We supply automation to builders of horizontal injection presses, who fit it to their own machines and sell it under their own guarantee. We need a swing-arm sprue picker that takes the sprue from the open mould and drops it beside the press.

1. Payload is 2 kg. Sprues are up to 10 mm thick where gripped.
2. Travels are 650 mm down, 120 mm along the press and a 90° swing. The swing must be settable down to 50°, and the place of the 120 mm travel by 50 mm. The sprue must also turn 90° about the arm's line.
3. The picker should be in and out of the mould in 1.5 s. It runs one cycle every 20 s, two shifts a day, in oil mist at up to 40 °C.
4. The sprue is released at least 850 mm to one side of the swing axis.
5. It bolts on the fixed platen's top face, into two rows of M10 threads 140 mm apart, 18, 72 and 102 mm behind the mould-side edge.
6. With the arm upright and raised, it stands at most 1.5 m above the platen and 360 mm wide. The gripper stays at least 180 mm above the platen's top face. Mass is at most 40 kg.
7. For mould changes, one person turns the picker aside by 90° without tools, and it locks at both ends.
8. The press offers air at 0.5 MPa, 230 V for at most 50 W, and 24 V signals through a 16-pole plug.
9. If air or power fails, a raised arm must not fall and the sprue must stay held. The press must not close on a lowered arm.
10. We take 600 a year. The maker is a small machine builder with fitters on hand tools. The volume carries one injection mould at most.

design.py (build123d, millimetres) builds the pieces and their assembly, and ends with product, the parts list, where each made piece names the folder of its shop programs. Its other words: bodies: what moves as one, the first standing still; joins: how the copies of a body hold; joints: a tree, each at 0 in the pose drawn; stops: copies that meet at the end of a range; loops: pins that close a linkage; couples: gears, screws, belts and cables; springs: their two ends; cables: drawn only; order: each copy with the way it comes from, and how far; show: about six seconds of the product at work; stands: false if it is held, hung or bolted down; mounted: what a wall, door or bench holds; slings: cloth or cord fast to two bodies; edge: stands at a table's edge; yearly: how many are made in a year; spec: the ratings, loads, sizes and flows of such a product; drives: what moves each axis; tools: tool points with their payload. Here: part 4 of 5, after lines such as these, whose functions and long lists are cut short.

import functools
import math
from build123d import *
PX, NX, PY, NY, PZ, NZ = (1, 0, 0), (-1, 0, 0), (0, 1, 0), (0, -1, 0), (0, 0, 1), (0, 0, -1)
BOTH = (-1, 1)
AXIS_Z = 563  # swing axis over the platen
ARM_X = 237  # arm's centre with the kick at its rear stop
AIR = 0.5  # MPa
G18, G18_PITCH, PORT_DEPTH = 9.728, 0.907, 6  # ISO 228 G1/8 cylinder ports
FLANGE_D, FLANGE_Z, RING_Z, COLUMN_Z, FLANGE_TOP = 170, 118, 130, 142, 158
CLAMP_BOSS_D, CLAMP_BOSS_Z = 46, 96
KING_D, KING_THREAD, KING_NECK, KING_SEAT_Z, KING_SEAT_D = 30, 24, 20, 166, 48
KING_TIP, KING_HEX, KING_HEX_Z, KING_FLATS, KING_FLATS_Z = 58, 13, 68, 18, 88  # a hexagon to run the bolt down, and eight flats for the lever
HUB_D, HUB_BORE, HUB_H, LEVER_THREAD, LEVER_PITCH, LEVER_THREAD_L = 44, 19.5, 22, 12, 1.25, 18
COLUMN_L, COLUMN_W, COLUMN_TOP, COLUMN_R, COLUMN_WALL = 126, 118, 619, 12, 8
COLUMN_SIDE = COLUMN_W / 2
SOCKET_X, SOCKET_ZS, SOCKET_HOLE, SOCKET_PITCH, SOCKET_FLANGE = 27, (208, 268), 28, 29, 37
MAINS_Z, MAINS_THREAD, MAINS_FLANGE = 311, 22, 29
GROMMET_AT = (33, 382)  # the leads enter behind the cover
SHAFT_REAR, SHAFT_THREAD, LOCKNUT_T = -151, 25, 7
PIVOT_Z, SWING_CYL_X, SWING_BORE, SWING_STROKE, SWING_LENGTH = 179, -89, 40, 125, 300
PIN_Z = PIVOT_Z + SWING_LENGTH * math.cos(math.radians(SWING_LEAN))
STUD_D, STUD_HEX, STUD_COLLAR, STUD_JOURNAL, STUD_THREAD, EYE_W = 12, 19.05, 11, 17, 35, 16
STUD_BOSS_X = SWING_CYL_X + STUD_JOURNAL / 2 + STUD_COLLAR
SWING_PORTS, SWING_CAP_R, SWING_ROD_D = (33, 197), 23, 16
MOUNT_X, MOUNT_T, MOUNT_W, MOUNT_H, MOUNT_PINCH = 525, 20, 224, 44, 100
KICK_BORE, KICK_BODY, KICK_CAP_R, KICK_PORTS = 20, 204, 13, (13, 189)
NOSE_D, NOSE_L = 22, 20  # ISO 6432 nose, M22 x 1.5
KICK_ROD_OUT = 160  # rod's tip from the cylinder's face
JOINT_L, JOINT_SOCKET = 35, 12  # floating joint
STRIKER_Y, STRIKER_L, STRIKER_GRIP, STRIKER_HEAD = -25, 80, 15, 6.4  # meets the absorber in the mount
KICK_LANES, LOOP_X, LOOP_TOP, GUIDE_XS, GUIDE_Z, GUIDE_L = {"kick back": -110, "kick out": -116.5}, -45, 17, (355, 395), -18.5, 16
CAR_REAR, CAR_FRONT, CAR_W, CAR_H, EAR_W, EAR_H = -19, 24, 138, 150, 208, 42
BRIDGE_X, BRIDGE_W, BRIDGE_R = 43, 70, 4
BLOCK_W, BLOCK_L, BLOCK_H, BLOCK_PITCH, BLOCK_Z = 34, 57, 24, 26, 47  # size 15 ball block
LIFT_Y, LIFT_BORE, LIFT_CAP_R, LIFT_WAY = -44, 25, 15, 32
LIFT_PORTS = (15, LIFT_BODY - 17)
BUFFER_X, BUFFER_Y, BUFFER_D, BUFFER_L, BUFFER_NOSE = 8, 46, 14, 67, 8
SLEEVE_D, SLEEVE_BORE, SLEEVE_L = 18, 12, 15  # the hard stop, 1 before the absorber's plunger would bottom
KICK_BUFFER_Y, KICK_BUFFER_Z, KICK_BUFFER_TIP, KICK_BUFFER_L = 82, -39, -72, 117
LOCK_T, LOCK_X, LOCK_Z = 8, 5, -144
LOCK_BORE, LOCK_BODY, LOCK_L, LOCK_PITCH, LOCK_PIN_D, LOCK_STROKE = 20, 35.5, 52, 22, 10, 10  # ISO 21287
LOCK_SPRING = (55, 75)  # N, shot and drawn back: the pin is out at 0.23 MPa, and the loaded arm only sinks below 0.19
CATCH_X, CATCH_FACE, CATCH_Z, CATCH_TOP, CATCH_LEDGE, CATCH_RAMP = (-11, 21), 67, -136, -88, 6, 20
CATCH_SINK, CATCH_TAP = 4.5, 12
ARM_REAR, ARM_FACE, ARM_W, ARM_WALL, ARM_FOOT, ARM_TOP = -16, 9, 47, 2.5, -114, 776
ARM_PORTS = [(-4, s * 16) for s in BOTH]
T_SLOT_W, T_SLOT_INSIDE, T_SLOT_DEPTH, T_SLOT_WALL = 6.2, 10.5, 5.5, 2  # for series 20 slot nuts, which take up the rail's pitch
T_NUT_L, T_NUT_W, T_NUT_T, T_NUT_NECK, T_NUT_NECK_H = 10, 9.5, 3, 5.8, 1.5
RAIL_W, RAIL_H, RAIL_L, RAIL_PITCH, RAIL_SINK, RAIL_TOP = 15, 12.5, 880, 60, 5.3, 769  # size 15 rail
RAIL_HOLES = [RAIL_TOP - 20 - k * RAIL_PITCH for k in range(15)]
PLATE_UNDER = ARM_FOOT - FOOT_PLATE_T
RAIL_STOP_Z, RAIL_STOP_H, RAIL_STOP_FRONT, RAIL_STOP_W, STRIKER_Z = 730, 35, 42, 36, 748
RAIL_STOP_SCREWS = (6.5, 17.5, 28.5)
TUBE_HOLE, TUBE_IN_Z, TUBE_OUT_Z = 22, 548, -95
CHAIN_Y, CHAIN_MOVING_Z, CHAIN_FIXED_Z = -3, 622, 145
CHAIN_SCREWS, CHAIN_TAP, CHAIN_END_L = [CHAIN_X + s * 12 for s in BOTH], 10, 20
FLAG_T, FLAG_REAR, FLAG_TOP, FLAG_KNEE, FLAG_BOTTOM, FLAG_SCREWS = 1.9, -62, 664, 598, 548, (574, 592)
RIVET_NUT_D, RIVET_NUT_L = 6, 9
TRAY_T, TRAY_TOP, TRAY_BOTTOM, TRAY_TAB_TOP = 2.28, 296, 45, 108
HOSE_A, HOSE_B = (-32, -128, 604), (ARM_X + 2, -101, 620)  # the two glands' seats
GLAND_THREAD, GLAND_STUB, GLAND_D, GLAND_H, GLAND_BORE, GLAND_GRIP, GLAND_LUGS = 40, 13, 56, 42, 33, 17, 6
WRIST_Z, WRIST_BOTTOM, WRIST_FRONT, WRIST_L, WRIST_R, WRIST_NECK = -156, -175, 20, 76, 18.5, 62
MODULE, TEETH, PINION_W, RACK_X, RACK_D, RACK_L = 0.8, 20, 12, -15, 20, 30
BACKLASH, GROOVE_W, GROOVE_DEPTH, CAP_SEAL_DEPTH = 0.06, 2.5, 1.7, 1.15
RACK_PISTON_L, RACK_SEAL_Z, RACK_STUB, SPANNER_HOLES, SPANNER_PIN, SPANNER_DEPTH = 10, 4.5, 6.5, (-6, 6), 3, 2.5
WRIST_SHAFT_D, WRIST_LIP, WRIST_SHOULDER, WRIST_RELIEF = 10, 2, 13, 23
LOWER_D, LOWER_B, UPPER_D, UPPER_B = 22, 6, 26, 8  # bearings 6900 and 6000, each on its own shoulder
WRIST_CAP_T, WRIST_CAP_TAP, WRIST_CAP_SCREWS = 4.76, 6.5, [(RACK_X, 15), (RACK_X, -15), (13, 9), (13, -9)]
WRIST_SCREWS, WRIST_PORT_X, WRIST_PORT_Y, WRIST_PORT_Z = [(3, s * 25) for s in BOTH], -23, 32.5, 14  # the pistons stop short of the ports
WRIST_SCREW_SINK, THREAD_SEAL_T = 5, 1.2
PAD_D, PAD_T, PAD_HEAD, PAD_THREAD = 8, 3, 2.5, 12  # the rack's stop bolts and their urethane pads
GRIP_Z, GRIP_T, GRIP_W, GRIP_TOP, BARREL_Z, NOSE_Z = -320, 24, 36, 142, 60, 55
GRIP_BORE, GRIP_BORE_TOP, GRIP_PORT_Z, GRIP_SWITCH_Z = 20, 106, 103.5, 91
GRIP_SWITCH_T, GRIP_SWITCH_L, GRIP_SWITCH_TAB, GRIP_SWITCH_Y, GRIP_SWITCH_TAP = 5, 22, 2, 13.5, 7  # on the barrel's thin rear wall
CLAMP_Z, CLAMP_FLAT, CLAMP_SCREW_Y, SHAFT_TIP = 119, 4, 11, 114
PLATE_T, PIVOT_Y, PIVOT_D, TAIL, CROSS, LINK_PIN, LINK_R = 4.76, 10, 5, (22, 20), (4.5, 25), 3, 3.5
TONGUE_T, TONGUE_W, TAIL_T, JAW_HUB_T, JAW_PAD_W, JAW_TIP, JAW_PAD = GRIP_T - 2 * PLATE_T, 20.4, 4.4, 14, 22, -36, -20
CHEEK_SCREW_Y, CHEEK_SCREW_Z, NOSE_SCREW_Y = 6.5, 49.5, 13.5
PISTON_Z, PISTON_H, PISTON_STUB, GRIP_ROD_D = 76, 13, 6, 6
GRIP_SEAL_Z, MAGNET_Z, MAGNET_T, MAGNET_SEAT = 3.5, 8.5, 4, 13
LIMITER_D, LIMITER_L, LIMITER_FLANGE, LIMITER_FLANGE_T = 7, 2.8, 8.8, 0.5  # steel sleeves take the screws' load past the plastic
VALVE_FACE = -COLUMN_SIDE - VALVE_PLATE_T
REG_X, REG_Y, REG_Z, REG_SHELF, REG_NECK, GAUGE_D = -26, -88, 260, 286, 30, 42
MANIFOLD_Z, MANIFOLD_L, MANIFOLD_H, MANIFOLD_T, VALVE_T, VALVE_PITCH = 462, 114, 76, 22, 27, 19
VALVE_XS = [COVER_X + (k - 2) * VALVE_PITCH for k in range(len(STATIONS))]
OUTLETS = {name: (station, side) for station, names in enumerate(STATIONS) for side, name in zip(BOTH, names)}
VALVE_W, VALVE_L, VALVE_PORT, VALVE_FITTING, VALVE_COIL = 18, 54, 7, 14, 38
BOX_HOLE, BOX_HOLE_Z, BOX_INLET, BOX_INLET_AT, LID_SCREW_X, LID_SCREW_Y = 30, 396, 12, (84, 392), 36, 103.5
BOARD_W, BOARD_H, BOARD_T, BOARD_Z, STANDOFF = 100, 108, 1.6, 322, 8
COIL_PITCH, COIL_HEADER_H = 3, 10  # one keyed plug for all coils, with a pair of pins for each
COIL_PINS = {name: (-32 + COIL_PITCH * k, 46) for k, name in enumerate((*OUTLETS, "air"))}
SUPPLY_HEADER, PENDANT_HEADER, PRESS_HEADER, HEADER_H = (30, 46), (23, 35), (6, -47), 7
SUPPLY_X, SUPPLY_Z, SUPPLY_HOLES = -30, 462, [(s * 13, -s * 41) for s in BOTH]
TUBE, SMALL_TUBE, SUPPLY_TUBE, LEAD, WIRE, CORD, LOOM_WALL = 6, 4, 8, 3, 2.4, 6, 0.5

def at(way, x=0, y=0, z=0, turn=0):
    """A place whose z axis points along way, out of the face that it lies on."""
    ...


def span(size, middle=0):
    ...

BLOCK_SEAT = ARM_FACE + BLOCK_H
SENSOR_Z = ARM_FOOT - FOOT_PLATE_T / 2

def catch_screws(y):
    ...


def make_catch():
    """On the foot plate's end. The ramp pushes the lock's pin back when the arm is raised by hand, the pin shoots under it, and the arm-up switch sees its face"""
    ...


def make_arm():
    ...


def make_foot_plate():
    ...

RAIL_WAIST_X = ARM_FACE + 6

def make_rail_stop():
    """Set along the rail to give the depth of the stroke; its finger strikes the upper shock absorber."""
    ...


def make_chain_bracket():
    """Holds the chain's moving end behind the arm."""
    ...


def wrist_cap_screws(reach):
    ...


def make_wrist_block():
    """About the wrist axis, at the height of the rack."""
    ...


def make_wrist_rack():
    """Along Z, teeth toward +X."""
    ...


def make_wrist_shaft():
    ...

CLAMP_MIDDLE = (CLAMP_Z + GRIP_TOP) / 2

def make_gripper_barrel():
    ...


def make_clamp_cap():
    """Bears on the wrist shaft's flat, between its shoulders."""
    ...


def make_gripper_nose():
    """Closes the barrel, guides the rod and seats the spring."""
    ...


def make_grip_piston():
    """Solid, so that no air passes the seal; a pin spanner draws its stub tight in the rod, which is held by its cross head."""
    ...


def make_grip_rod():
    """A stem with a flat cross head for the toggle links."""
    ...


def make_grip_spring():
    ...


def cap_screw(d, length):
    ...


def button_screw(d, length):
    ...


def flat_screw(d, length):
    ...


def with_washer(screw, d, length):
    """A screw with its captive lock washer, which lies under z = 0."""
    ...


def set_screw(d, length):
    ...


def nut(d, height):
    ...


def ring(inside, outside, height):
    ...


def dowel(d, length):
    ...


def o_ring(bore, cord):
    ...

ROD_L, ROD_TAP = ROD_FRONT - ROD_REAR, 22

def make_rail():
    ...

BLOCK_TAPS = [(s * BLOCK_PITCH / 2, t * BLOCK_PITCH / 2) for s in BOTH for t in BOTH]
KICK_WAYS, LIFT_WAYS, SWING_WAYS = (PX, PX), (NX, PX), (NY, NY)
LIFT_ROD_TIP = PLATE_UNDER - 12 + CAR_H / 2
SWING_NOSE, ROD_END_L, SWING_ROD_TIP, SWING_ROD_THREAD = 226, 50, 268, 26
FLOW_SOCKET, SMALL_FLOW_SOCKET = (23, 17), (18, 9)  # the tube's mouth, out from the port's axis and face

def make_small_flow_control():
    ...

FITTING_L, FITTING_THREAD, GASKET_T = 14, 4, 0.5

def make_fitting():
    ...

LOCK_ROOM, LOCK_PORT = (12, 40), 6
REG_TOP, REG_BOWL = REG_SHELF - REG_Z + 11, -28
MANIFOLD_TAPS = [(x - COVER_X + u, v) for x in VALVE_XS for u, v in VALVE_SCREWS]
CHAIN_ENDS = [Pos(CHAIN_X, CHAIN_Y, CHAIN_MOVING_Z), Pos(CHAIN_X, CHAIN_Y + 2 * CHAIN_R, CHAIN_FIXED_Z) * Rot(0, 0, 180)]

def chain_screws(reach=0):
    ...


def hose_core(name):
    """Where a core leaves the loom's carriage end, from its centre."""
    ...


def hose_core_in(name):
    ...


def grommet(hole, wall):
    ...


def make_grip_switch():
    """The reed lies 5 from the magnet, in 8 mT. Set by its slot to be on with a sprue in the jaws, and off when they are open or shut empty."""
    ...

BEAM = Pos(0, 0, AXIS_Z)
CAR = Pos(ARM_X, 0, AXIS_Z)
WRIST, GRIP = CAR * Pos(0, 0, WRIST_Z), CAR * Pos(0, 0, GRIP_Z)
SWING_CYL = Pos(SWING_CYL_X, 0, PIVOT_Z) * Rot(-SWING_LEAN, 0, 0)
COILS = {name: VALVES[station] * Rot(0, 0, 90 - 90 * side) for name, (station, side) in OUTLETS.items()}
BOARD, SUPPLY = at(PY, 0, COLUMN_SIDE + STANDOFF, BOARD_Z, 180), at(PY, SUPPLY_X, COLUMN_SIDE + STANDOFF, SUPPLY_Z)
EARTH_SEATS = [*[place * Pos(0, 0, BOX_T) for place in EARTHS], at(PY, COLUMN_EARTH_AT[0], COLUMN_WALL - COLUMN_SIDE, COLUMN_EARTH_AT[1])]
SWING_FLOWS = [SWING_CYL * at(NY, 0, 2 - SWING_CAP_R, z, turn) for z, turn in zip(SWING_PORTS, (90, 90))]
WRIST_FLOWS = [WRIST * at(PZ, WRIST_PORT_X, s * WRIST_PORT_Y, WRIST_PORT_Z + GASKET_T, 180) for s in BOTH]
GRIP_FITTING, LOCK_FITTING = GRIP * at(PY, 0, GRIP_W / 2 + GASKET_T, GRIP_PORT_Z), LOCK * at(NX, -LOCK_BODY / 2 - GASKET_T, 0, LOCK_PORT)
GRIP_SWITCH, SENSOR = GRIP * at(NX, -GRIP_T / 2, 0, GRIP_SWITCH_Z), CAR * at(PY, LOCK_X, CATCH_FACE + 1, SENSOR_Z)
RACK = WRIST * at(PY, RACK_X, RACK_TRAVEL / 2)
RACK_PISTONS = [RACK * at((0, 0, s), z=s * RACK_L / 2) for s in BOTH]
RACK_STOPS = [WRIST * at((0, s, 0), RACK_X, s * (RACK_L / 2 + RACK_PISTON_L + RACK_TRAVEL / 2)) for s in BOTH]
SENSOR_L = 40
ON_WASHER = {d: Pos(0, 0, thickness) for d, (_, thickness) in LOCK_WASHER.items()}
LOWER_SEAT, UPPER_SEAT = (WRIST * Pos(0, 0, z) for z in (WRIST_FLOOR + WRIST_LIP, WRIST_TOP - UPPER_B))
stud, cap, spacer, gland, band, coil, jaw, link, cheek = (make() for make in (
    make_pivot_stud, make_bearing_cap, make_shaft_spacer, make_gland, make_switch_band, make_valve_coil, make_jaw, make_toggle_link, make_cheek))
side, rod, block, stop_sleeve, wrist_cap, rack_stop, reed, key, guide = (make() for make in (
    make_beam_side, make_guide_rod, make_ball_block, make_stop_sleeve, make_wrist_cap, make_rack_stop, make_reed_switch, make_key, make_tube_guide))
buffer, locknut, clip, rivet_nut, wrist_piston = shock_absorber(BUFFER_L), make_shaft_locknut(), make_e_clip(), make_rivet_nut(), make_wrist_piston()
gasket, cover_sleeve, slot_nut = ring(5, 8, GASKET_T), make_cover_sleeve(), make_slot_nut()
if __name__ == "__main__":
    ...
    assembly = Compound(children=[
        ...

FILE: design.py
        *[CAR * CHAIN_ENDS[1] * place * button_screw(3, 10) for place in chain_screws(TRAY_T)],  # Fixed end screw
        CAR * make_arm(),  # Arm-1
        *[CAR * at(NX, ARM_REAR, 0, z) * grommet(TUBE_HOLE, ARM_WALL) for z in (TUBE_IN_Z, TUBE_OUT_Z)],  # Arm grommet
        *[CAR * at(NX, ARM_REAR, CHAIN_Y, z) * rivet_nut for z in FLAG_SCREWS],  # Rivet nut
        *[CAR * Pos(ARM_FACE - T_SLOT_WALL, 0, z) * Rot(0, 90, 0) * slot_nut for z in RAIL_HOLES],  # Rail nut
        CAR * Pos(ARM_FACE, 0, 0) * make_rail(),  # Rail-1
        *[CAR * at(PX, ARM_FACE + RAIL_H - RAIL_SINK, 0, z) * cap_screw(4, 12) for z in RAIL_HOLES],  # Rail screw
        CAR * Pos(0, 0, RAIL_STOP_Z) * make_rail_stop(),  # Rail stop-1
        *[CAR * at(NY, RAIL_WAIST_X, 1 - RAIL_W / 2 - 12, RAIL_STOP_Z + z) * set_screw(5, 12) for z in RAIL_STOP_SCREWS],  # Rail stop screw
        CAR * make_chain_bracket(),  # Chain bracket-1

        *[CAR * at(NX, ARM_REAR - FLAG_T, CHAIN_Y, z) * ON_WASHER[4] * with_washer(button_screw, 4, 12) for z in FLAG_SCREWS],  # Chain bracket screw
        CAR * Pos(0, 0, PLATE_UNDER) * make_foot_plate(),  # Foot plate-1
        *[CAR * at(NZ, x, y, PLATE_UNDER) * flat_screw(5, 20) for x, y in ARM_PORTS],  # Foot screw
        CAR * make_catch(),  # Catch-1
        *[CAR * place * cap_screw(4, 16) for place in catch_screws(CATCH_FACE - CATCH_SINK)],  # Catch screw
        WRIST * make_wrist_block(),  # Wrist block-1
        *[WRIST * at(NZ, x, y, WRIST_SCREW_SINK - WRIST_R) * cap_screw(5, 55) for x, y in WRIST_SCREWS],  # Wrist screw
        *[WRIST * at(NY, 0, s * (WRIST_L + WRIST_CAP_T) / 2) * wrist_cap for s in BOTH],  # Wrist cap
        *[WRIST * place * cap_screw(3, 10) for place in wrist_cap_screws(WRIST_L / 2 + WRIST_CAP_T)],  # Wrist cap screw
        *[WRIST * at(PY, RACK_X, s * (WRIST_L - CAP_SEAL_DEPTH) / 2) * o_ring(21, 1.5) for s in BOTH],  # Wrist cap seal
        *[place * Pos(0, 0, PAD_T) * rack_stop for place in RACK_STOPS],  # Rack stop
        *[place * dowel(PAD_D, PAD_T) for place in RACK_STOPS],  # Stop pad
        *[WRIST * at((0, s, 0), RACK_X, s * (WRIST_L / 2 + WRIST_CAP_T)) * ring(5, 10, THREAD_SEAL_T) for s in BOTH],  # Rack stop seal
        *[WRIST * at((0, s, 0), RACK_X, s * (WRIST_L / 2 + WRIST_CAP_T + THREAD_SEAL_T)) * nut(5, 2.5) for s in BOTH],  # Rack stop nut
        *[place * Pos(0, 0, -GASKET_T) * gasket for place in WRIST_FLOWS],  # Wrist gasket
        *[place * make_small_flow_control() for place in WRIST_FLOWS],  # Wrist flow control
        RACK * make_wrist_rack(),  # Wrist rack-1
        *[place * wrist_piston for place in RACK_PISTONS],  # Wrist piston
        *[place * Pos(0, 0, RACK_SEAL_Z) * o_ring(16, 2) for place in RACK_PISTONS],  # Rack seal
        LOWER_SEAT * ring(13.9, LOWER_D, LOWER_B),  # Lower bearing outer-1
        LOWER_SEAT * ring(WRIST_SHAFT_D, 13.8, LOWER_B),  # Lower bearing inner-1
        UPPER_SEAT * ring(15.2, UPPER_D, UPPER_B),  # Upper bearing outer-1
        UPPER_SEAT * ring(WRIST_SHAFT_D, 15.1, UPPER_B),  # Upper bearing inner-1
        WRIST * make_wrist_shaft(),  # Wrist shaft-1
        GRIP * make_gripper_barrel(),  # Gripper barrel-1
        GRIP * Pos(0, 0, CLAMP_MIDDLE) * make_clamp_cap(),  # Clamp cap-1
        *[GRIP * at(PX, GRIP_T / 2 - 4.2, s * CLAMP_SCREW_Y, CLAMP_MIDDLE) * cap_screw(4, 12) for s in BOTH],  # Clamp cap screw
        GRIP_FITTING * Pos(0, 0, -GASKET_T) * gasket,  # Grip gasket-1
        GRIP_FITTING * make_fitting(),  # Grip fitting-1
        GRIP_SWITCH * make_grip_switch(),  # Grip switch-1
        GRIP_SWITCH * Pos(GRIP_SWITCH_Y, 0, GRIP_SWITCH_TAB) * button_screw(3, 8),  # Grip switch screw-1
        GRIP * make_gripper_nose(),  # Gripper nose-1
        *[GRIP * at(NZ, 0, s * NOSE_SCREW_Y, NOSE_Z) * cap_screw(3, 12) for s in BOTH],  # Nose screw
        GRIP * Pos(0, 0, BARREL_Z) * make_grip_spring(),  # Grip spring-1
        GRIP * make_grip_rod(),  # Grip rod-1
        GRIP * Pos(0, 0, PISTON_Z) * make_grip_piston(),  # Grip piston-1
        GRIP * Pos(0, 0, PISTON_Z + GRIP_SEAL_Z) * o_ring(16, 2),  # Grip seal-1
        GRIP * Pos(0, 0, PISTON_Z + MAGNET_Z - MAGNET_T / 2) * ring(MAGNET_SEAT, GRIP_BORE - 0.6, MAGNET_T),  # Piston magnet-1
        *[GRIP * at(PX, -7, s * CROSS[0], CROSS[1]) * dowel(LINK_PIN, 14) for s in (1, -1)],  # Cross pin
        *[GRIP * Rot(0, 0, turn) * at(PX, x, *CROSS, -math.degrees(math.atan2(CROSS[1] - TAIL[1], TAIL[0] - CROSS[0]))) * link for turn in (0, 180) for x in (2.3, -2.3 - PLATE_T)],  # Toggle link
        *[GRIP * Rot(0, 0, turn) * jaw for turn in (0, 180)],  # Jaw
        *[GRIP * at(PX, -7, s * TAIL[0], TAIL[1]) * dowel(LINK_PIN, 14) for s in (1, -1)],  # Tail pin
        *[GRIP * at(PX, -GRIP_T / 2, s * PIVOT_Y) * dowel(PIVOT_D, GRIP_T) for s in (1, -1)],  # Jaw pivot
        *[GRIP * Rot(0, 0, turn) * at(PX, TONGUE_T / 2) * cheek for turn in (180, 0)],  # Cheek
        *[GRIP * at((k, 0, 0), k * GRIP_T / 2, s * CHEEK_SCREW_Y, CHEEK_SCREW_Z) * flat_screw(3, 10) for k in BOTH for s in BOTH],  # Cheek screw
    ])

# ---------------------------------------------------------------- product

WHITE, BLACK, BRIGHT = "white paint", "blackened steel", "zinc steel"
ALU, CAST, SHEET = "aluminium 6061-T6", "aluminium A356", "steel DC01"
CLEAR_ANODISED, BLACK_ANODISED, GREY_ANODISED = "aluminium", "#1c1c1e anodised aluminium", "#6a6a6c anodised aluminium"


def made(folder, material, finish, **more):
    return {"folder": folder, "material": material, "finish": finish, **more}


def standard(name, finish=None):
    return {"bought": name, **({"finish": finish} if finish else {})}


def locking(screw, finish=None):
    return standard(f"{screw} with a captive serrated lock washer", finish)


def unit(name, material, finish, grams, *threads, **more):
    return {"bought": name, "material": material, "finish": finish, "grams": grams, **({"threads": list(threads)} if threads else {}), **more}


def male(d, pitch, start, end):
    ends = [[0, 0, p] if isinstance(p, (int, float)) else list(p) for p in (start, end)]
    return {"male": True, "d": d, "pitch": pitch, "from": ends[0], "to": ends[1]}


def female(d, pitch, start, end):
    return {**male(d, pitch, start, end), "male": False}


def ports(ways, flat, heights):
    return [female(G18, G18_PITCH, *[(way[0] * r, way[1] * r, z) for r in (flat, flat - PORT_DEPTH - 0.5)]) for way, z in zip(ways, heights)]


SWING_CYLINDER, KICK_CYLINDER = "round air cylinder 40x125, rear eye, cushioned, magnetic piston", "air cylinder MA20x125"
LIFT_CYLINDER, LOCK_CYLINDER = "air cylinder MA25x650", f"anti-drop lock cylinder 20x10 in an ISO 21287 body, extended by a spring of {LOCK_SPRING[0]} to {LOCK_SPRING[1]} N"
FILTER_REGULATOR, SOLENOID_VALVE = "filter regulator AFR2000 with 8 mm push-in fittings and a gauge with an adjustable 24 V contact", "5/3 solenoid valve 4V130C, closed centre, two coils 24 V 2.5 W"
DUMP_VALVE, STOP_BOLT = "3/2 solenoid valve G1/8, normally closed, 24 V 2.5 W, with 8 mm fittings and silencer", "stop bolt M5x12 with a urethane pad"
SWING_BEARING = "ball bearing 6206-2RS C3"
FLOW_CONTROL = unit("one-way flow control with a button that vents trapped air, G1/8 with its sealing ring, to 6 mm tube", "brass", "#d8d4c8 plastic", 18, male(G18, G18_PITCH, 0, -PORT_DEPTH))
FITTING = unit("push-in fitting, M5 to 4 mm tube", "brass", "chrome", 4, male(5, 0.8, 0, -FITTING_THREAD))
GASKET = unit("port gasket M5, nylon sealing washer 5x8x0.5", "PA6", "white plastic", 0.1)
GLAND = unit("conduit gland M40x1.5 for 48 mm conduit", "PA6", "black plastic", 35, male(GLAND_THREAD, 1.5, 0, -GLAND_STUB))
GLAND_NUT = unit("gland locknut M40x1.5", "PA6", "black plastic", 5, female(GLAND_THREAD, 1.5, 0, 7))
CHAIN_END = unit("end link for drag chain 24x35", "PA6", "black plastic", 12, *[female(3, 0.5, p.position, (p * Pos(0, 0, -CHAIN_TAP)).position) for p in chain_screws()])
STUD = made("pivot_stud", "steel C45", BLACK)
absorber = lambda name, length, grams: unit(name, "steel", BLACK, grams, male(BUFFER_D, 1.5, -BUFFER_NOSE, -BUFFER_NOSE - length))
SHORT_ABSORBER = absorber("shock absorber AC1412, M14x1.5", BUFFER_L, 70)
STOP_SLEEVE = unit("stop sleeve for an M14x1.5 shock absorber", "steel", BLACK, 14, female(BUFFER_D, 1.5, -SLEEVE_L, -BUFFER_NOSE))

# Each body's pieces: name, number of copies, what it is.
PARTS = {
    "base": [
        ("Pedestal", 1, made("pedestal", CAST, WHITE, threads=[female(KING_THREAD, 3, RING_Z, CLAMP_BOSS_Z)])),
        ("Swivel ring", 1, made("swivel_ring", "mild steel S235", BLACK)),
        ("Ring screw", 4, standard("ISO10642 M8x25")),
    ],
    "lever": [
        ("King bolt", 1, made("king_bolt", "steel C45", BLACK, threads=[male(KING_THREAD, 3, CLAMP_BOSS_Z + 1, RING_Z - 5)])),
        ("Lever hub", 1, made("lever_hub", "steel C45", BLACK, threads=[female(LEVER_THREAD, LEVER_PITCH, (-HUB_D / 2, 0, 0), (-HUB_BORE / 2, 0, 0))])),
        ("Clamp lever", 1, made("clamp_lever", "alloy steel 42CrMo4", BLACK, threads=[male(LEVER_THREAD, LEVER_PITCH, KING_FLATS / 2, KING_FLATS / 2 + LEVER_THREAD_L - 3)])),
    ],
    "column": [
        ("Column", 1, made("column", CAST, WHITE, threads=[female(STUD_D, 1.75, (STUD_BOSS_X, 0, PIVOT_Z), (STUD_BOSS_X + 20, 0, PIVOT_Z)),
                                                           female(MAINS_THREAD, 1.5, *[(SOCKET_X, y - COLUMN_SIDE, MAINS_Z) for y in (0, COLUMN_WALL)])])),
        ("Thrust washer", 2, unit("thrust bearing washer AS 3047", "steel", "steel", 8)),
        ("Needle cage", 1, unit("needle thrust bearing AXK 3047", "steel", "steel", 8)),
        ("Pin spring", 1, made("pin_spring", "spring steel", "steel")),
        ("Swing bearing outer", 2, unit(SWING_BEARING, "steel", "steel", 130)),
        ("Bearing cap", 2, made("bearing_cap", ALU, WHITE)),
        ("Bearing cap screw", 8, standard("ISO10642 M5x16")),
        ("Cylinder stud", 1, {**STUD, "threads": [male(STUD_D, 1.75, -STUD_THREAD, -3)]}),
        ("Cylinder clip", 1, standard("DIN6799 10")),
        ("Valve plate", 1, made("valve_plate", SHEET, "dark grey paint")),
        ("Valve plate screw", 4, locking("ISO4762 M5x12")),
        ("Cover nut", 4, standard("CLINCH M4")),
        ("Manifold", 1, unit("valve manifold 100M-5F with inlet fitting and silencers", "aluminium", "aluminium", 330, *[female(3, 0.5, (x, y, MANIFOLD_T), (x, y, MANIFOLD_T - 9)) for x, y in MANIFOLD_TAPS])),
        ("Manifold screw", 4, standard("ISO4762 M5x30")),
        ("Valve", 3, unit(SOLENOID_VALVE, "aluminium", "aluminium", 75)),
        ("Wrist valve", 1, unit(SOLENOID_VALVE, "aluminium", "aluminium", 70)),
        ("Grip valve", 1, unit(SOLENOID_VALVE, "aluminium", "aluminium", 70)),  # port B is plugged
        ("Valve coil", len(COILS), unit(SOLENOID_VALVE, "PA6", "black plastic", 45)),
        ("Valve screw", 10, standard("ISO4762 M3x35")),
        ("Dump valve", 1, unit(DUMP_VALVE, "aluminium", "aluminium", 70)),
        ("Dump coil", 1, unit(DUMP_VALVE, "PA6", "black plastic", 45)),
        ("Dump valve screw", 2, standard("ISO4762 M3x30")),
        ("Regulator", 1, unit(FILTER_REGULATOR, "aluminium", "#55524e paint", 150, male(REG_NECK, 1.5, REG_SHELF - REG_Z, REG_TOP))),
        ("Regulator knob", 1, unit(FILTER_REGULATOR, "acetal", "black plastic", 15)),
        ("Filter bowl", 1, unit(FILTER_REGULATOR, "aluminium", "chrome", 40)),
        ("Gauge case", 1, unit(FILTER_REGULATOR, "steel", "black paint", 45)),
        ("Gauge dial", 1, unit(FILTER_REGULATOR, "aluminium", WHITE, 3)),
        ("Regulator nut", 1, unit("regulator panel nut M30x1.5", "acetal", "black plastic", 3, female(REG_NECK, 1.5, 0, 6))),
        ("Pendant socket", 1, unit("square-flange circular socket, 28 mm, 8 female contacts, 24 V", "aluminium", "#17402a paint", 35)),
        ("Press socket", 1, unit("square-flange circular socket, 28 mm, 16 pins, 24 V", "aluminium", "#17402a paint", 35)),
        ("Mains inlet", 1, unit("circular mains inlet M22x1.5, 2 pins and a leading earth, 250 V 10 A", "PA6", "black plastic", 15, male(MAINS_THREAD, 1.5, 0, -16))),
        ("Socket screw", 8, standard("ISO7380 M3x10", BLACK)),
        ("Column grommet", 1, unit("grommet for a 28 mm hole", "rubber", "black rubber", 4)),
        ("Column gland", 1, GLAND),
        ("Column gland nut", 1, GLAND_NUT),
        ("Cover", 1, made("cover", "ABS", "white plastic")),
        ("Cover sleeve", 4, unit(f"flanged compression limiter for M4, {LIMITER_D} across, {LIMITER_L} under the flange", "steel", BRIGHT, 0.7)),
        ("Cover screw", 4, standard("ISO7380 M4x8")),
        ("Control box", 1, made("control_box", SHEET, WHITE)),
        ("Box screw", 4, locking("ISO7380 M5x10")),
        ("Standoff", 6, standard("STANDOFF M3x8")),
        ("Earth stud", 2, standard("STUD M4x12")),
        ("Earth washer", 3, unit("toothed lock washer DIN 6798 A 4.3", "steel", BRIGHT, 0.2)),
        ("Earth lug", 3, unit("ring terminal M4", "copper", "tin", 1)),
        ("Earth screw", 1, standard("ISO7380 M4x8")),
        ("Box grommet", 1, unit("grommet for a 30 mm hole", "rubber", "black rubber", 3)),
        ("Inlet grommet", 2, unit("grommet for a 12 mm hole", "rubber", "black rubber", 1)),
        ("Earth nut", 2, standard("ISO4032 M4")),
        ("Clinch nut", 4, standard("CLINCH M3")),
        ("Control board", 1, made("control_board", "FR4", "green plastic")),
        ("Board screw", 4, standard("ISO7380 M3x8")),
        ("Power supply", 1, unit("enclosed power supply 230 V to 24 V 30 W, screw terminals", "PC", "black plastic", 120)),
        ("Supply screw", 2, standard("ISO7380 M3x8")),
        ("Box lid", 1, made("box_lid", SHEET, WHITE)),
        ("Mains switch", 1, standard("SWITCH rocker")),
        ("Fuse holder", 1, unit("panel fuse holder M12x1 with 5x20 fuse T1A 250 V", "PA6", "black plastic", 6, male(12, 1, 0, -20))),
        ("Fuse nut", 1, unit("panel nut M12x1", "PA6", "black plastic", 1, female(12, 1, 0, 4))),
        ("Lid screw", 4, locking("ISO7380 M3x6")),
    ],
    "stop pin": [("Stop pin", 1, made("stop_pin", "alloy steel 42CrMo4", BLACK))],
    "swing barrel": [
        ("Swing barrel", 1, unit(SWING_CYLINDER, "stainless steel", "stainless steel", 560, *ports(SWING_WAYS, SWING_CAP_R - 2, SWING_PORTS))),
        ("Swing flow control", 2, FLOW_CONTROL),
        ("Swing switch", 2, unit("cylinder reed switch 24 V", "PA6", "black plastic", 8)),
        ("Switch band", 2, unit("switch clamp band for a 40 mm cylinder", "stainless steel", "stainless steel", 6, flexible=True)),
    ],
    "swing rod": [
        ("Swing rod", 1, unit(SWING_CYLINDER, "steel", "chrome", 370, male(12, 1.25, SWING_ROD_TIP, SWING_ROD_TIP - SWING_ROD_THREAD))),
        ("Rod end", 1, unit("rod end SI12, M12x1.25", "steel", BRIGHT, 110, female(12, 1.25, -ROD_END_L, 22 - ROD_END_L))),
        ("Swing rod nut", 1, standard("ISO4035 M12x1.25")),
    ],
    "beam": [
        ("Swing shaft", 1, made("swing_shaft", "steel C45", "steel")),
        ("Swing bearing inner", 2, unit(SWING_BEARING, "steel", "steel", 70)),
        ("Shaft spacer", 2, made("shaft_spacer", "steel C45", BLACK)),
        ("Key", 2, unit("parallel key DIN 6885 A 8x7x32", "steel", "steel", 13)),
        ("Crank", 1, made("crank", CAST, WHITE)),
        ("Crank pinch screw", 1, standard("ISO4762 M8x30")),
        ("Shaft locknut", 2, unit("locknut KM5, M25x1.5", "steel", "steel", 28, female(SHAFT_THREAD, 1.5, 0, LOCKNUT_T))),
        ("Crank stud", 1, STUD),
        ("Crank clip", 1, standard("DIN6799 10")),
        ("Crank washer", 1, standard("ISO7089 M12")),
        ("Crank nut", 1, standard("ISO7040 M12")),
        ("Beam root", 1, made("beam_root", ALU, WHITE)),
        ("Root pinch screw", 1, standard("ISO4762 M10x30", BLACK)),
        ("End washer", 1, made("end_washer", "steel C45", BLACK)),
        ("End screw", 1, standard("ISO10642 M10x25")),
        ("Guide rod", 2, unit(f"linear shaft 20 g6 x {ROD_L}, hardened and chromed, both ends chamfered and tapped M8", "steel", "chrome", 1250,
                              female(8, 1.25, 0, ROD_TAP), female(8, 1.25, ROD_L, ROD_L - ROD_TAP))),
        ("Rod screw", 4, locking("ISO4762 M8x25", BLACK)),
        ("Beam end", 1, made("beam_end", ALU, WHITE)),
        ("Beam side", 2, made("beam_side", "aluminium 6063-T6", WHITE)),
        ("Side screw", 12, locking("ISO7380 M5x16", BLACK)),
        ("Tube guide", 2, unit("self-adhesive guide for two 6 mm tubes", "PA6", "white plastic", 2)),
        ("Stop collar", 1, made("stop_collar", ALU, CLEAR_ANODISED)),
        ("Collar screw", 1, standard("ISO4762 M5x25")),
        ("Cylinder mount", 1, made("cylinder_mount", ALU, WHITE, threads=[female(BUFFER_D, 1.5, (0, STRIKER_Y, 0), (MOUNT_T, STRIKER_Y, 0))])),
        ("Mount screw", 2, standard("ISO4762 M6x30")),
        ("Mount absorber", 1, SHORT_ABSORBER),
        ("Mount sleeve", 1, STOP_SLEEVE),
        ("Mount absorber nut", 1, standard("ISO4035 M14x1.5")),
        ("Kick barrel", 1, unit(KICK_CYLINDER, "stainless steel", "stainless steel", 160, male(NOSE_D, 1.5, 0, -NOSE_L), *ports(KICK_WAYS, KICK_CAP_R - 2, KICK_PORTS))),
        ("Kick flow control", 2, FLOW_CONTROL),
    ],
    "carriage": [
        ("Carriage", 1, made("carriage", ALU, WHITE, threads=[female(8, 1.25, (BRIDGE_X, 0, 0), (BLOCK_SEAT, 0, 0)), female(10, 1.5, *[(BRIDGE_X - x, STRIKER_Y, 0) for x in (0, STRIKER_GRIP + 3)]),
                                                              *[female(BUFFER_D, 1.5, *[(BUFFER_X, BUFFER_Y, s * z) for z in (CAR_H / 2, CAR_H / 2 - 55)]) for s in BOTH]])),
        ("Kick rod", 1, unit(KICK_CYLINDER, "steel", "chrome", 95, male(8, 1.25, -KICK_ROD_OUT, 20 - KICK_ROD_OUT))),
        ("Kick rod nut", 1, standard("ISO4035 M8")),
        ("Floating joint", 1, unit("floating joint M8", "steel", BLACK, 60, male(8, 1.25, 0, -14), female(8, 1.25, JOINT_L, JOINT_L - JOINT_SOCKET - 2))),
        ("Push rod", 1, made("push_rod", "free-cutting steel 11SMnPb30", BRIGHT, threads=[male(8, 1.25, -10, -2)])),
        ("Kick striker", 1, standard(f"ISO4017 M10x{STRIKER_L}")),
        ("Striker nut", 1, standard("ISO4035 M10")),
        ("Rear bushing", 2, unit("flanged ball bushing LMK20UU", "steel", "steel", 145)),
        ("Front bushing", 2, unit("pilot-flanged ball bushing LMKP20LUU", "steel", "steel", 230)),
        ("Bushing screw", 16, locking("ISO4762 M5x12")),
        ("Ball block", 2, unit("ball block EGH15CA", "steel", "steel", 150, *[female(4, 0.7, (BLOCK_H, y, z), (BLOCK_H - 6, y, z)) for y, z in BLOCK_TAPS])),
        ("Block screw", 8, standard("ISO4762 M4x10")),
        ("Cylinder plate", 1, made("cylinder_plate", "mild steel S235", BLACK)),
        ("Cylinder plate screw", 3, standard("ISO10642 M5x20", BLACK)),
        ("Lift barrel", 1, unit(LIFT_CYLINDER, "stainless steel", "stainless steel", 520, male(NOSE_D, 1.5, 0, -NOSE_L), *ports(LIFT_WAYS, LIFT_CAP_R - 2, LIFT_PORTS))),
        ("Lift nose nut", 1, unit("cylinder nose nut M22x1.5", "steel", BRIGHT, 16, female(NOSE_D, 1.5, 0, 6))),
        ("Lift flow control", 2, FLOW_CONTROL),
        ("Lift absorber", 2, SHORT_ABSORBER),
        ("Lift sleeve", 2, STOP_SLEEVE),
        ("Lift absorber nut", 2, standard("ISO4035 M14x1.5")),
        ("Lock bracket", 1, made("lock_bracket", ALU, CLEAR_ANODISED, threads=[female(BUFFER_D, 1.5, *[(x, KICK_BUFFER_Y, KICK_BUFFER_Z) for x in (CAR_REAR, CAR_FRONT)]),
                                                                              female(8, 1, *[(LOCK_X, CAR_W / 2 + y, SENSOR_Z) for y in (0, LOCK_T)])])),
        ("Lock bracket screw", 2, standard("ISO4762 M5x16")),
        ("Kick absorber", 1, absorber("shock absorber AC1425, M14x1.5", KICK_BUFFER_L, 115)),
        ("Kick sleeve", 1, STOP_SLEEVE),
        ("Kick absorber nut", 1, standard("ISO4035 M14x1.5", BLACK)),
        ("Lock body", 1, unit(LOCK_CYLINDER, "aluminium", "aluminium", 130, female(5, 0.8, (-LOCK_BODY / 2, 0, LOCK_PORT), (4.5 - LOCK_BODY / 2, 0, LOCK_PORT)))),
        ("Lock screw", 2, standard("ISO4762 M4x55")),
        ("Lock gasket", 1, GASKET),
        ("Lock fitting", 1, FITTING),
        ("Arm up switch", 1, unit("inductive proximity switch M8x1, factor 1, 2 mm, 24 V", "brass", "chrome", 14, male(8, 1, 0, SENSOR_L))),
        ("Switch nut", 1, standard("ISO4035 M8x1")),
        ("Hose bracket", 1, made("hose_bracket", SHEET, "black paint")),
        ("Hose bracket screw", 2, locking("ISO7380 M5x10")),
        ("Hose", 1, unit("corrugated conduit, 48 mm", "PA6", "black plastic", 150, flexible=True)),
        ("Hose loom", 1, unit("wrapped bundle of 8 air tubes and 2 switch leads", "TPU", "black plastic", 160, flexible=True)),
        ("Carriage gland", 1, GLAND),
        ("Carriage gland nut", 1, GLAND_NUT),
        ("Cable tie", 1, unit("cable tie 4x300", "PA6", "white plastic", 1, flexible=True)),
        ("Chain tray", 1, made("chain_tray", SHEET, WHITE)),
        ("Tray screw", 3, locking("ISO7380 M5x10")),
        ("Drag chain", 1, unit("drag chain 24x35, pitch 20", "PA6", "black plastic", 300, flexible=True)),
        ("Chain loom", 1, unit("bonded bundle of 3 air tubes and a switch lead", "TPU", "black plastic", 35, flexible=True)),
        ("Fixed end link", 1, CHAIN_END),
        ("Fixed end screw", 2, standard("ISO7380 M3x10")),
    ],
    "lock pin": [("Lock pin", 1, unit(LOCK_CYLINDER, "steel", "chrome", 40))],
    "arm": [
        ("Arm", 1, made("arm", "aluminium 6063-T6", "#e6e6e8 anodised aluminium")),
        ("Arm grommet", 2, unit("grommet for a 22 mm hole", "rubber", "black rubber", 2)),
        ("Rivet nut", 2, {**unit("blind rivet nut M4, flush head", "steel", BRIGHT, 1, female(4, 0.7, 0, -RIVET_NUT_L)), "set": True}),
        ("Rail nut", 15, unit("sliding T-slot nut M4, slot 6", "steel", BRIGHT, 2.5, female(4, 0.7, T_NUT_NECK_H, -T_NUT_T))),
        ("Rail", 1, unit("linear rail EGR15U x 880", "steel", "#6b6050 steel", 1100)),
        ("Rail screw", 15, standard("ISO4762 M4x12", BLACK)),
        ("Rail stop", 1, made("rail_stop", ALU, CLEAR_ANODISED)),
        ("Rail stop screw", 3, standard("ISO4026 M5x12", BLACK)),
        ("Chain bracket", 1, made("chain_bracket", SHEET, WHITE)),
        ("Chain bracket screw", 2, locking("ISO7380 M4x12")),
        ("Moving end link", 1, CHAIN_END),
        ("Moving end screw", 2, standard("ISO7380 M3x10")),
        ("Lift rod", 1, unit(LIFT_CYLINDER, "steel", "chrome", 480, male(10, 1.25, LIFT_ROD_TIP, LIFT_ROD_TIP + 28))),
        ("Lift rod nut", 2, standard("ISO4035 M10x1.25")),
        ("Foot plate", 1, made("foot_plate", ALU, CLEAR_ANODISED)),
        ("Foot screw", 2, standard("ISO10642 M5x20")),
        ("Catch", 1, made("catch", "steel C45", BLACK)),
        ("Catch screw", 2, standard("ISO4762 M4x16", BLACK)),
        ("Wrist block", 1, made("wrist_block", ALU, BLACK_ANODISED)),
        ("Wrist screw", 2, standard("ISO4762 M5x55")),
        ("Wrist cap", 2, made("wrist_cap", ALU, GREY_ANODISED, threads=[female(5, 0.8, *[(RACK_X, 0, z) for z in span(WRIST_CAP_T)])])),
        ("Wrist cap screw", 8, standard("ISO4762 M3x10", BLACK)),
        ("Wrist cap seal", 2, standard("ORING 21x1.5")),
        ("Rack stop", 2, unit(STOP_BOLT, "steel", BRIGHT, 3, male(5, 0.8, PAD_HEAD, PAD_HEAD + PAD_THREAD))),
        ("Stop pad", 2, unit(STOP_BOLT, "TPU", "#c8a040 plastic", 0.2)),
        ("Rack stop seal", 2, unit("thread seal washer M5, steel with an NBR lip", "steel", BRIGHT, 0.5)),
        ("Rack stop nut", 2, standard("ISO4035 M5")),
        ("Wrist gasket", 2, GASKET),
        ("Wrist flow control", 2, unit("one-way flow control, M5 to 4 mm tube", "brass", "#d8d4c8 plastic", 7, male(5, 0.8, 0, -FITTING_THREAD))),
        ("Lower bearing outer", 1, standard("BEARING 6900")),
        ("Upper bearing outer", 1, standard("BEARING 6000")),
    ],
    "rack": [
        ("Wrist rack", 1, made("wrist_rack", "stainless steel 303", "stainless steel")),
        ("Wrist piston", 2, made("wrist_piston", "brass C360", "brass", threads=[male(5, 0.8, -RACK_STUB, -1.6)])),
        ("Rack seal", 2, standard("ORING 16x2")),
    ],
    "gripper": [
        ("Wrist shaft", 1, made("wrist_shaft", "alloy steel 42CrMo4", "steel")),
        ("Lower bearing inner", 1, standard("BEARING 6900")),
        ("Upper bearing inner", 1, standard("BEARING 6000")),
        ("Gripper barrel", 1, made("gripper_barrel", ALU, BLACK_ANODISED)),
        ("Clamp cap", 1, made("clamp_cap", ALU, CLEAR_ANODISED)),
        ("Clamp cap screw", 2, standard("ISO4762 M4x12", BLACK)),
        ("Grip gasket", 1, GASKET),
        ("Grip fitting", 1, FITTING),
        ("Grip switch", 1, unit("reed switch 24 V, 4 mT, screw mounted", "PA6", "black plastic", 4)),
        ("Grip switch screw", 1, standard("ISO7380 M3x8")),
        ("Gripper nose", 1, made("gripper_nose", ALU, BLACK_ANODISED)),
        ("Nose screw", 2, standard("ISO4762 M3x12", BLACK)),
        ("Grip spring", 1, made("grip_spring", "spring steel", "steel")),
        ("Jaw pivot", 2, standard(f"ISO2338 {PIVOT_D}x{GRIP_T}")),
        ("Cheek", 2, made("cheek", "stainless steel 304", "stainless steel")),
        ("Cheek screw", 4, standard("ISO10642 M3x10", BLACK)),
    ],
    "grip piston": [
        ("Grip rod", 1, made("grip_rod", "stainless steel 303", "stainless steel")),
        ("Grip piston", 1, made("grip_piston", "brass C360", "brass", threads=[male(3, 0.5, -PISTON_STUB, -1.2)])),
        ("Grip seal", 1, standard("ORING 16x2")),
        ("Piston magnet", 1, unit("slit piston magnet ring 19.4x13x4, ferrite in NBR", "rubber", "black rubber", 2)),
        ("Cross pin", 2, standard("ISO2338 3x14")),
    ],
    "": [  # one of each pair moves with each jaw
        ("Toggle link", 4, made("toggle_link", "stainless steel 304", "stainless steel")),
        ("Jaw", 2, made("jaw", "steel C45", "nickel")),
        ("Tail pin", 2, standard("ISO2338 3x14")),
    ],
}
COUNT = {name: count for rows in PARTS.values() for name, count, _ in rows}


def copies(*names):
    """'Jaw' gives every jaw, 'Jaw-2' that one, 'Side screw 7-12' a run, '@name' a group."""
    out = []
    for name in names:
        stem, _, run = name.rpartition(" ")
        if name in COUNT:
            out += [f"{name}-{k + 1}" for k in range(COUNT[name])]
        elif stem in COUNT and run[0].isdigit():
            first, last = map(int, run.split("-"))
            out += [f"{stem}-{k}" for k in range(first, last + 1)]
        else:
            out.append(name)
    return out


def put(way, travel, *names):
    return {"put": copies(*names), "from": list(way), "travel": travel}


def lead(path, *names):
    return {"put": copies(*names), "path": [list(move) for move in path]}


def group(name, first, *steps):
    return {"group": name, "steps": [{"put": copies(*first)}, *steps]}


def joint(name, kind, on, moves, place, axis, limits=None, **more):
    return {"name": name, "type": kind, "on": on, "moves": moves, "at": list(place), "axis": list(axis), **({"range": list(limits)} if limits else {}), **more}


def spot(place, x=0, y=0, z=0):
    return [round(v, 3) for v in (place * Pos(x, y, z)).position]


def heading(place, way=PZ):
    return [round(v, 5) for v in (place * Pos(*way)).position - place.position]


def thrust(bore, rod=0):
    return round(AIR * math.pi * (bore**2 - rod**2) / 4)


SWING_WAY = heading(SWING_CYL)
BUFFER_FORCE = 810  # N, stopping the loaded arm from 1.4 m/s in 12 mm
SWING_ARM = (AXIS_Z - PIVOT_Z) * (AXIS_Z - PIN_Z) / (SWING_LENGTH + SWING_STROKE)  # the cylinder's lever when swung out, mm

ORDER = [
    {"put": ["Pedestal-1"]},
    put(PZ, 30, "Swivel ring"),
    put(PZ, 40, "Ring screw"),
    put(PZ, 20, "Stop pin"),
    put(PZ, 65, "Pin spring"),
    put(PZ, 70, "Column"),
    group("king bolt", ["King bolt"], *[put(NZ, 115, name) for name in ("Thrust washer-2", "Needle cage", "Thrust washer-1")]),
    lead([(0, 0, 282), (0, 120, 0)], "@king bolt"),
    put(NZ, 100, "Lever hub"),
    put(NX, 70, "Clamp lever"),
    group("shaft", ["Swing shaft"], put(PX, 90, "Swing bearing inner-2", "Swing bearing outer-2")),
    put(PX, 240, "@shaft"),
    put(NX, 100, "Swing bearing inner-1", "Swing bearing outer-1"),
    put(NX, 90, "Bearing cap-1"),
    put(PX, 70, "Bearing cap-2"),
    put(NX, 80, "Bearing cap screw 1-4"),
    put(PX, 70, "Bearing cap screw 5-8"),
    put(NX, 90, "Shaft spacer-1"),
    put(PX, 70, "Shaft spacer-2"),
    put(PY, 20, "Key"),
    put(NX, 50, "Cylinder stud"),
    group("swing cylinder", ["Swing barrel", "Swing rod"],
          put(SWING_WAY, 40, "Swing rod nut"), put(SWING_WAY, 30, "Rod end"), put(PY, 20, "Swing switch"), {"put": copies("Switch band"), "in_place": "opened"}, put(heading(SWING_FLOWS[0]), 20, "Swing flow control")),
    put(NX, 90, "@swing cylinder"),
    put(NZ, 25, "Cylinder clip"),
    group("crank", ["Crank"], put(PX, 45, "Crank stud"), put(NX, 25, "Crank washer"), put(NX, 25, "Crank nut"), put(NY, 50, "Crank pinch screw")),
    put(NX, 90, "@crank"),
    put(NY, 30, "Crank clip"),
    put(NX, 30, "Shaft locknut-1"),
    put(NX, 30, "Shaft locknut-2"),
    group("frame", ["Beam root"], put(PX, 40, "Guide rod"), put(NX, 45, "Rod screw 1-2"), put(NY, 130, "Root pinch screw")),
    put(PX, 60, "@frame"),
    put(PX, 20, "End washer"),
    put(PX, 35, "End screw"),
    group("collar", ["Stop collar"], put(PZ, 40, "Collar screw")),
    put(PX, 480, "@collar"),
    group("grip linkage", ["Grip rod"], put(PX, 20, "Cross pin"), put(PZ, 50, "Gripper nose"), put(PZ, 35, "Grip spring"),
          group("grip piston", ["Grip piston"], put(NZ, 15, "Grip seal"), put(PZ, 15, "Piston magnet")), put(PZ, 15, "@grip piston")),
    group("jaw 1", ["Jaw-1"], put(PX, 20, "Tail pin-1")),
    group("jaw 2", ["Jaw-2"], put(PX, 20, "Tail pin-2")),
    group("rear cheek", ["Cheek-1"], put(PX, 30, "Jaw pivot")),
    group("gripper", ["Gripper barrel"], put(NZ, 50, "@grip linkage"), put(NZ, 40, "Nose screw"), put(NX, 25, "Toggle link-2", "Toggle link-3"), put(NX, 30, "@rear cheek"), put(NX, 20, "Cheek screw 1-2"),
          put(PX, 30, "@jaw 1"), put(PX, 30, "@jaw 2"), put(PX, 20, "Toggle link-1", "Toggle link-4"),
          put(PX, 20, "Cheek-2"), put(PX, 20, "Cheek screw 3-4"), put(PY, 15, "Grip gasket"), put(PY, 15, "Grip fitting"), put(NX, 15, "Grip switch"), put(NX, 20, "Grip switch screw")),
    *[group(f"piston {k}", [f"Wrist piston-{k}"], put(way, 15, f"Rack seal-{k}")) for k, way in ((1, NY), (2, PY))],
    group("pinion", ["Wrist shaft"], put(PZ, 15, "Upper bearing inner", "Upper bearing outer")),
    *[group(f"cap {k}", [f"Wrist cap-{k}"], put(way, 20, f"Rack stop-{k}", f"Stop pad-{k}")) for k, way in ((1, PY), (2, NY))],
    group("wrist", ["Wrist block"], put(PZ, 60, "Lower bearing inner", "Lower bearing outer"), put(PY, 70, "Wrist rack"), put(PZ, 95, "@pinion"), put(NY, 45, "@piston 1"), put(PY, 45, "@piston 2"),
          put(NY, 10, "Wrist cap seal-1"), put(PY, 10, "Wrist cap seal-2"), put(NY, 15, "@cap 1"), put(PY, 15, "@cap 2"),
          put(NY, 20, "Wrist cap screw 1-4"), put(PY, 20, "Wrist cap screw 5-8"),
          *[put(way, 12, f"Rack stop {part}-{k}") for k, way in ((1, NY), (2, PY)) for part in ("seal", "nut")], put(PZ, 25, "Wrist gasket"), put(PZ, 25, "Wrist flow control")),
    group("arm", ["Arm"], put(NX, 15, "Rivet nut", "Arm grommet"), *[put(NZ, z - ARM_FOOT + T_NUT_L, f"Rail nut-{k}") for k, z in enumerate(RAIL_HOLES, 1)],
          put(PX, 20, "Rail"), put(PX, 25, "Rail screw"), put(NX, 15, "Chain bracket"), put(NX, 60, "Chain bracket screw"), put(PZ, 50, "Rail stop"), put(NY, 20, "Rail stop screw")),
    group("lock", ["Lock bracket"], put(PY, 20, "Arm up switch"), put(PY, 45, "Switch nut"), put(PY, 40, "Lock body", "Lock pin"), put(PY, 65, "Lock screw"), put(NX, 15, "Lock gasket"), put(NX, 20, "Lock fitting"),
          put(PX, 110, "Kick absorber"), put(PX, 40, "Kick absorber nut"), put(NX, 20, "Kick sleeve")),
    group("striker", ["Kick striker"], put(NX, 20, "Striker nut")),
    group("carriage", ["Carriage"], put(NX, 45, "Rear bushing"), put(NX, 25, "Bushing screw 1-8"), put(PX, 20, "Front bushing"), put(PX, 85, "Bushing screw 9-16"),
          put(NX, 60, "Ball block"), put(PX, 20, "Block screw"), put(PX, 25, "@striker"), put(PX, 20, "Push rod"), put(PX, 25, "Floating joint"),
          put(NZ, 20, "Cylinder plate"), put(NZ, 30, "Cylinder plate screw"), put(PZ, 220, "Lift barrel", "Lift rod"), put(NZ, 60, "Lift nose nut"), put(NX, 35, "Lift flow control-1"), put(PX, 35, "Lift flow control-2"),
          put(PZ, 65, "Lift absorber-1"), put(NZ, 50, "Lift absorber-2"), put(PZ, 35, "Lift absorber nut-1"), put(NZ, 50, "Lift absorber nut-2"), put(NZ, 35, "Lift rod nut-1"),
          put(PZ, 20, "Lift sleeve-1"), put(NZ, 20, "Lift sleeve-2"), put(NY, 45, "Hose bracket"), put(NY, 65, "Hose bracket screw"),
          put(PZ, 25, "Carriage gland"), lead([(0, 0, -13), (0, -70, 0)], "Carriage gland nut"), put(PY, 45, "Chain tray"), put(PY, 20, "Tray screw")),
    put(PX, 470, "@carriage"),
    group("mount", ["Cylinder mount"], put(PZ, 45, "Mount screw"), put(NX, 30, "Mount absorber"), put(NX, 60, "Mount absorber nut"), put(NX, 20, "Mount sleeve")),
    put(PX, 230, "@mount"),
    put(PX, 25, "Beam end"),
    put(PX, 35, "Rod screw 3-4"),
    group("kick cylinder", ["Kick barrel", "Kick rod"], put(NX, 25, "Kick rod nut"), put(PZ, 15, "Kick flow control")),
    put(PX, 260, "@kick cylinder"),
    group("near side", ["Beam side-1"], put(PY, 15, "Tube guide")),
    put(NY, 30, "@near side"),
    put(PY, 15, "Beam side-2"),
    put(NY, 25, "Side screw 1-6"),
    put(PY, 25, "Side screw 7-12"),
    put(PZ, 790, "@arm"),
    put(NZ, 30, "Foot plate"),
    put(NZ, 30, "Foot screw", "Lift rod nut-2"),
    put(PY, 30, "Catch"),
    put(PY, 30, "Catch screw"),
    put(PY, 50, "@lock"),
    put(PY, 30, "Lock bracket screw"),
    put(NZ, 30, "@wrist"),
    put(NZ, 65, "Wrist screw"),
    put(NZ, 40, "@gripper"),
    put(PX, 15, "Clamp cap"),
    put(PX, 20, "Clamp cap screw"),
    put(PY, 40, "Moving end link"),
    put(NY, 40, "Fixed end link"),
    put(PY, 15, "Fixed end screw"),

    put(NY, 15, "Moving end screw"),
    put(PZ, 190, "Drag chain"),
    {"put": ["Chain loom-1"], "in_place": "threaded"},
    put(NY, 30, "Pendant socket", "Press socket", "Mains inlet", "Column grommet"),
    put(NY, 20, "Socket screw"),
    *[put(PY, 130, name) for name in ("Earth washer-3", "Earth lug-3", "Earth screw")],
    group("valve plate", ["Valve plate"], put(PX, 15, "Cover nut 1-2"), put(NX, 15, "Cover nut 3-4"), put(NZ, 50, "Regulator", "Regulator knob", "Filter bowl", "Gauge case", "Gauge dial"), lead([(0, 0, 40), (0, -60, 0)], "Regulator nut"),
          put(PZ, 25, "Column gland"), lead([(0, 0, -12), (0, -60, 0)], "Column gland nut")),
    put(NY, 50, "@valve plate"),
    put(NY, 25, "Valve plate screw"),
    put(NY, 40, "Manifold"),
    put(NY, 45, "Manifold screw"),
    put(NY, 30, "Dump valve", "Dump coil"),
    put(NY, 40, "Dump valve screw"),
    *[put(NY, 30, name, f"Valve coil {2 * k - 1}-{2 * k}") for k, name in enumerate(("Valve-1", "Wrist valve", "Grip valve", "Valve-2", "Valve-3"), 1)],
    put(NY, 45, "Valve screw"),
    put(PZ, 30, "Hose"),
    {"put": ["Hose loom-1"], "in_place": "threaded"},
    {"put": ["Cable tie-1"], "in_place": "tied"},
    group("box", ["Control box"], put(NY, 15, "Standoff", "Earth stud-1", "Box grommet", "Inlet grommet-2"), put(NX, 15, "Inlet grommet-1"), put(PZ, 12, "Clinch nut 1-2"), put(NZ, 12, "Clinch nut 3-4")),
    put(PY, 70, "@box"),
    put(PY, 60, "Box screw"),
    *[put(PY, 60, f"Earth {part}-1") for part in ("washer", "lug", "nut")],
    put(PY, 55, "Control board", "Power supply"),
    put(PY, 55, "Board screw", "Supply screw"),
    group("lid", ["Box lid"], put(PY, 35, "Earth stud-2", "Mains switch", "Fuse holder"), put(NY, 35, "Fuse nut"), *[put(NY, 25, f"Earth {part}-2") for part in ("washer", "lug", "nut")]),
    put(PY, 40, "@lid"),
    put(NZ, 15, "Lid screw 1-2"),
    put(PZ, 15, "Lid screw 3-4"),
    put(NY, 130, "Cover"),
    put(NX, 15, "Cover sleeve 1-2"),
    put(NX, 15, "Cover screw 1-2"),
    put(PX, 15, "Cover sleeve 3-4"),
    put(PX, 15, "Cover screw 3-4"),
]

# Air, 0.5 MPa: regulator -> dump valve -> manifold (8 mm) -> swing valve -> swing cylinder; kick and vertical valves -> hose -> their cylinders (6 mm);
#   wrist and grip valves -> hose -> chain -> inside the arm -> wrist and gripper, and manifold -> hose -> drop lock (4 mm).
#   Without current the dump valve vents the manifold, the drop lock shoots, and each valve closes both its outlets: every axis stops where it is,
#   and the jaws keep their load. The buttons on the flow controls let the trapped air out, to move an axis by hand.
# 230 V, 0.3 A: mains inlet -> own grommet -> fuse T1A -> mains switch -> power supply; neutral direct; earth to its own screw in the column and the studs in box and lid.
# 24 V, 1.25 A: power supply -> board. Valve rail: 24 V through relays K1 and K4 in series -> eleven coils of 0.1 A, six at most at a time, each on a transistor with its diode.
# Stop: the pendant's button breaks K1 on its plus side and K4 on its minus side (lower socket), and the press's own button (upper socket) and the gauge's contact, below 0.45 MPa, break K1.
#   Both relays hold themselves from the valve rail, so they stay out until the pendant's restart key is pressed; the controller reads the rail and the point between them.
# 5 V, 0.1 A: regulator on the board -> microcontroller, RS-485 line to the pendant (lower socket).
# Inputs, 24 V through optocouplers: two swing switches, arm-up switch (hose), sprue switch (hose and chain), and mould open, guard closed, automatic and ejected (upper socket).
# To the press (upper socket): K1 and K4 close its stop loop, K3 permits the ejector, and K2 permits mould closing, in series with K5,
#   which the arm-up and swung-out switches work without the controller. K2 and K5 are force-guided, and the controller reads their break contacts.


def cable(d, finish, *legs):
    """legs: (body, place, corners); each corner is rounded to 3.2 diameters."""
    marks = [(body, (place * Pos(*corner)).position) for body, place, corners in legs for corner in corners]
    ways = [(b - a).normalized() for (_, a), (_, b) in zip(marks, marks[1:])]
    stations, radius = [(*marks[0], ways[0])], 3.2 * d
    for (body, corner), before, after in zip(marks[1:], ways, ways[1:]):
        half = math.radians(before.get_angle(after)) / 2
        reach, rise = radius * math.tan(half), radius / math.cos(half) - radius
        crown = [(body, corner + (after - before).normalized() * rise, (before + after).normalized())] * (half > 0.4)
        stations += [(body, corner - before * reach, before), *crown, (body, corner + after * reach, after)]
    stations.append((*marks[-1], ways[-1]))
    return {"d": d, "finish": finish, "through": [[body, [round(v, 2) for v in point], [round(v, 4) for v in way]] for body, point, way in stations]}


def column(*corners):
    return "column", Location(), corners


def beam(*corners):
    return "beam", BEAM, corners


def carriage(*corners):
    return "carriage", CAR, corners


def arm(*corners):
    return "arm", CAR, corners


def flow(body, place, run, socket=FLOW_SOCKET):
    """The last run of a tube into a flow control."""
    return body, place, [(socket[0] + run, 0, socket[1]), (socket[0] - 11, 0, socket[1])]


def fitting(body, place, run):
    return body, place, [(0, 0, FITTING_L + run), (0, 0, FITTING_L - 9)]


def outlet(name, y):
    """From a valve's outlet toward the cover, as far as y."""
    station, side = OUTLETS[name]
    x, z = VALVE_XS[station], MANIFOLD_Z + side * VALVE_PORT
    return (x, VALVE_FACE - MANIFOLD_T - VALVE_T - VALVE_FITTING + 11, z), (x, y, z)


def into_hose(name, run):
    x, y, _ = Vector(HOSE_A) + hose_core_in(name)
    return (x, y, HOSE_A[2] - GLAND_STUB - run), (x, y, HOSE_A[2] - GLAND_STUB)


def from_hose(name, z):
    x, y, _ = Vector(HOSE_B) + hose_core(name)
    return (x - ARM_X, y, HOSE_B[2] - GLAND_STUB - AXIS_Z), (x - ARM_X, y, z)


def kick_loop(name, rise):
    """From the hose rearward, round the loop, and forward through both guides as far as rise."""
    y, rear, bottom = KICK_LANES[name], ARM_X + LOOP_X, LOOP_TOP - 6.5 * TUBE
    return carriage(*from_hose(name, LOOP_TOP)), beam((rear, y, LOOP_TOP), (rear, y, bottom), (GUIDE_XS[0] - GUIDE_L, y, GUIDE_Z), (rise, y, GUIDE_Z))


def into_box(x, z, y, hole=(0, BOX_HOLE_Z)):
    return (hole[0] + x, 25, hole[1] + z), (hole[0] + x, y, hole[1] + z)


def header(place, y, height=HEADER_H):
    x, top, z = spot(BOARD, *place, BOARD_T + height)
    return (x, y, z), (x, top, z)


def to_board(k, *plug):
    """Lead k's way through the column's grommet and the box's to its plug."""
    x, z = 3.2 * (1.5 - k // 4), 3.2 * (k % 4 - 1.5)
    return *[(GROMMET_AT[0] + x, y, GROMMET_AT[1] + z) for y in (-132, -35)], *into_box(x, z + 3, 92), *header(plug[0], 92, *plug[1:])


def coil_lead(name, place, *corners):
    return cable(LEAD, SHEATH, ("column", place, [(0, 0, 0), (0, 0, 135 + spot(place)[1])]), column(*corners, *to_board(list(COIL_PINS).index(name), COIL_PINS[name], COIL_HEADER_H)))


def from_socket(z, x=0, up=0):
    return (SOCKET_X + x, 16 - COLUMN_SIDE, z + up), (SOCKET_X + x, -18 - 2 * up, z + up)


def from_mains(x, up):
    """Up the column's front corner, away from the 24 V leads."""
    return *from_socket(MAINS_Z, x, up), (46 + x / 2, 15 - up, 400)


def lug(k, run, way=1):
    """Into an earth lug, or with way -1 out of it."""
    return "column", EARTH_SEATS[k] * Pos(-7.5, 0, 9), [(0, 0, run), (0, 0, 0)][::way]


def supply_terminal(end, x):
    """end: 1 the mains end, -1 the 24 V end."""
    return [(SUPPLY_X - 6.5 * end + x, y, SUPPLY_Z + 41 * end) for y in (101, COLUMN_SIDE + STANDOFF + 16)]


BLACK_TUBE, CLEAR_TUBE, SHEATH = "black plastic", "#e4e4e0 plastic", "black rubber"
CROSSING_X, CROSSING_Z = -74, 29  # behind the carriage, clear of the chain bracket
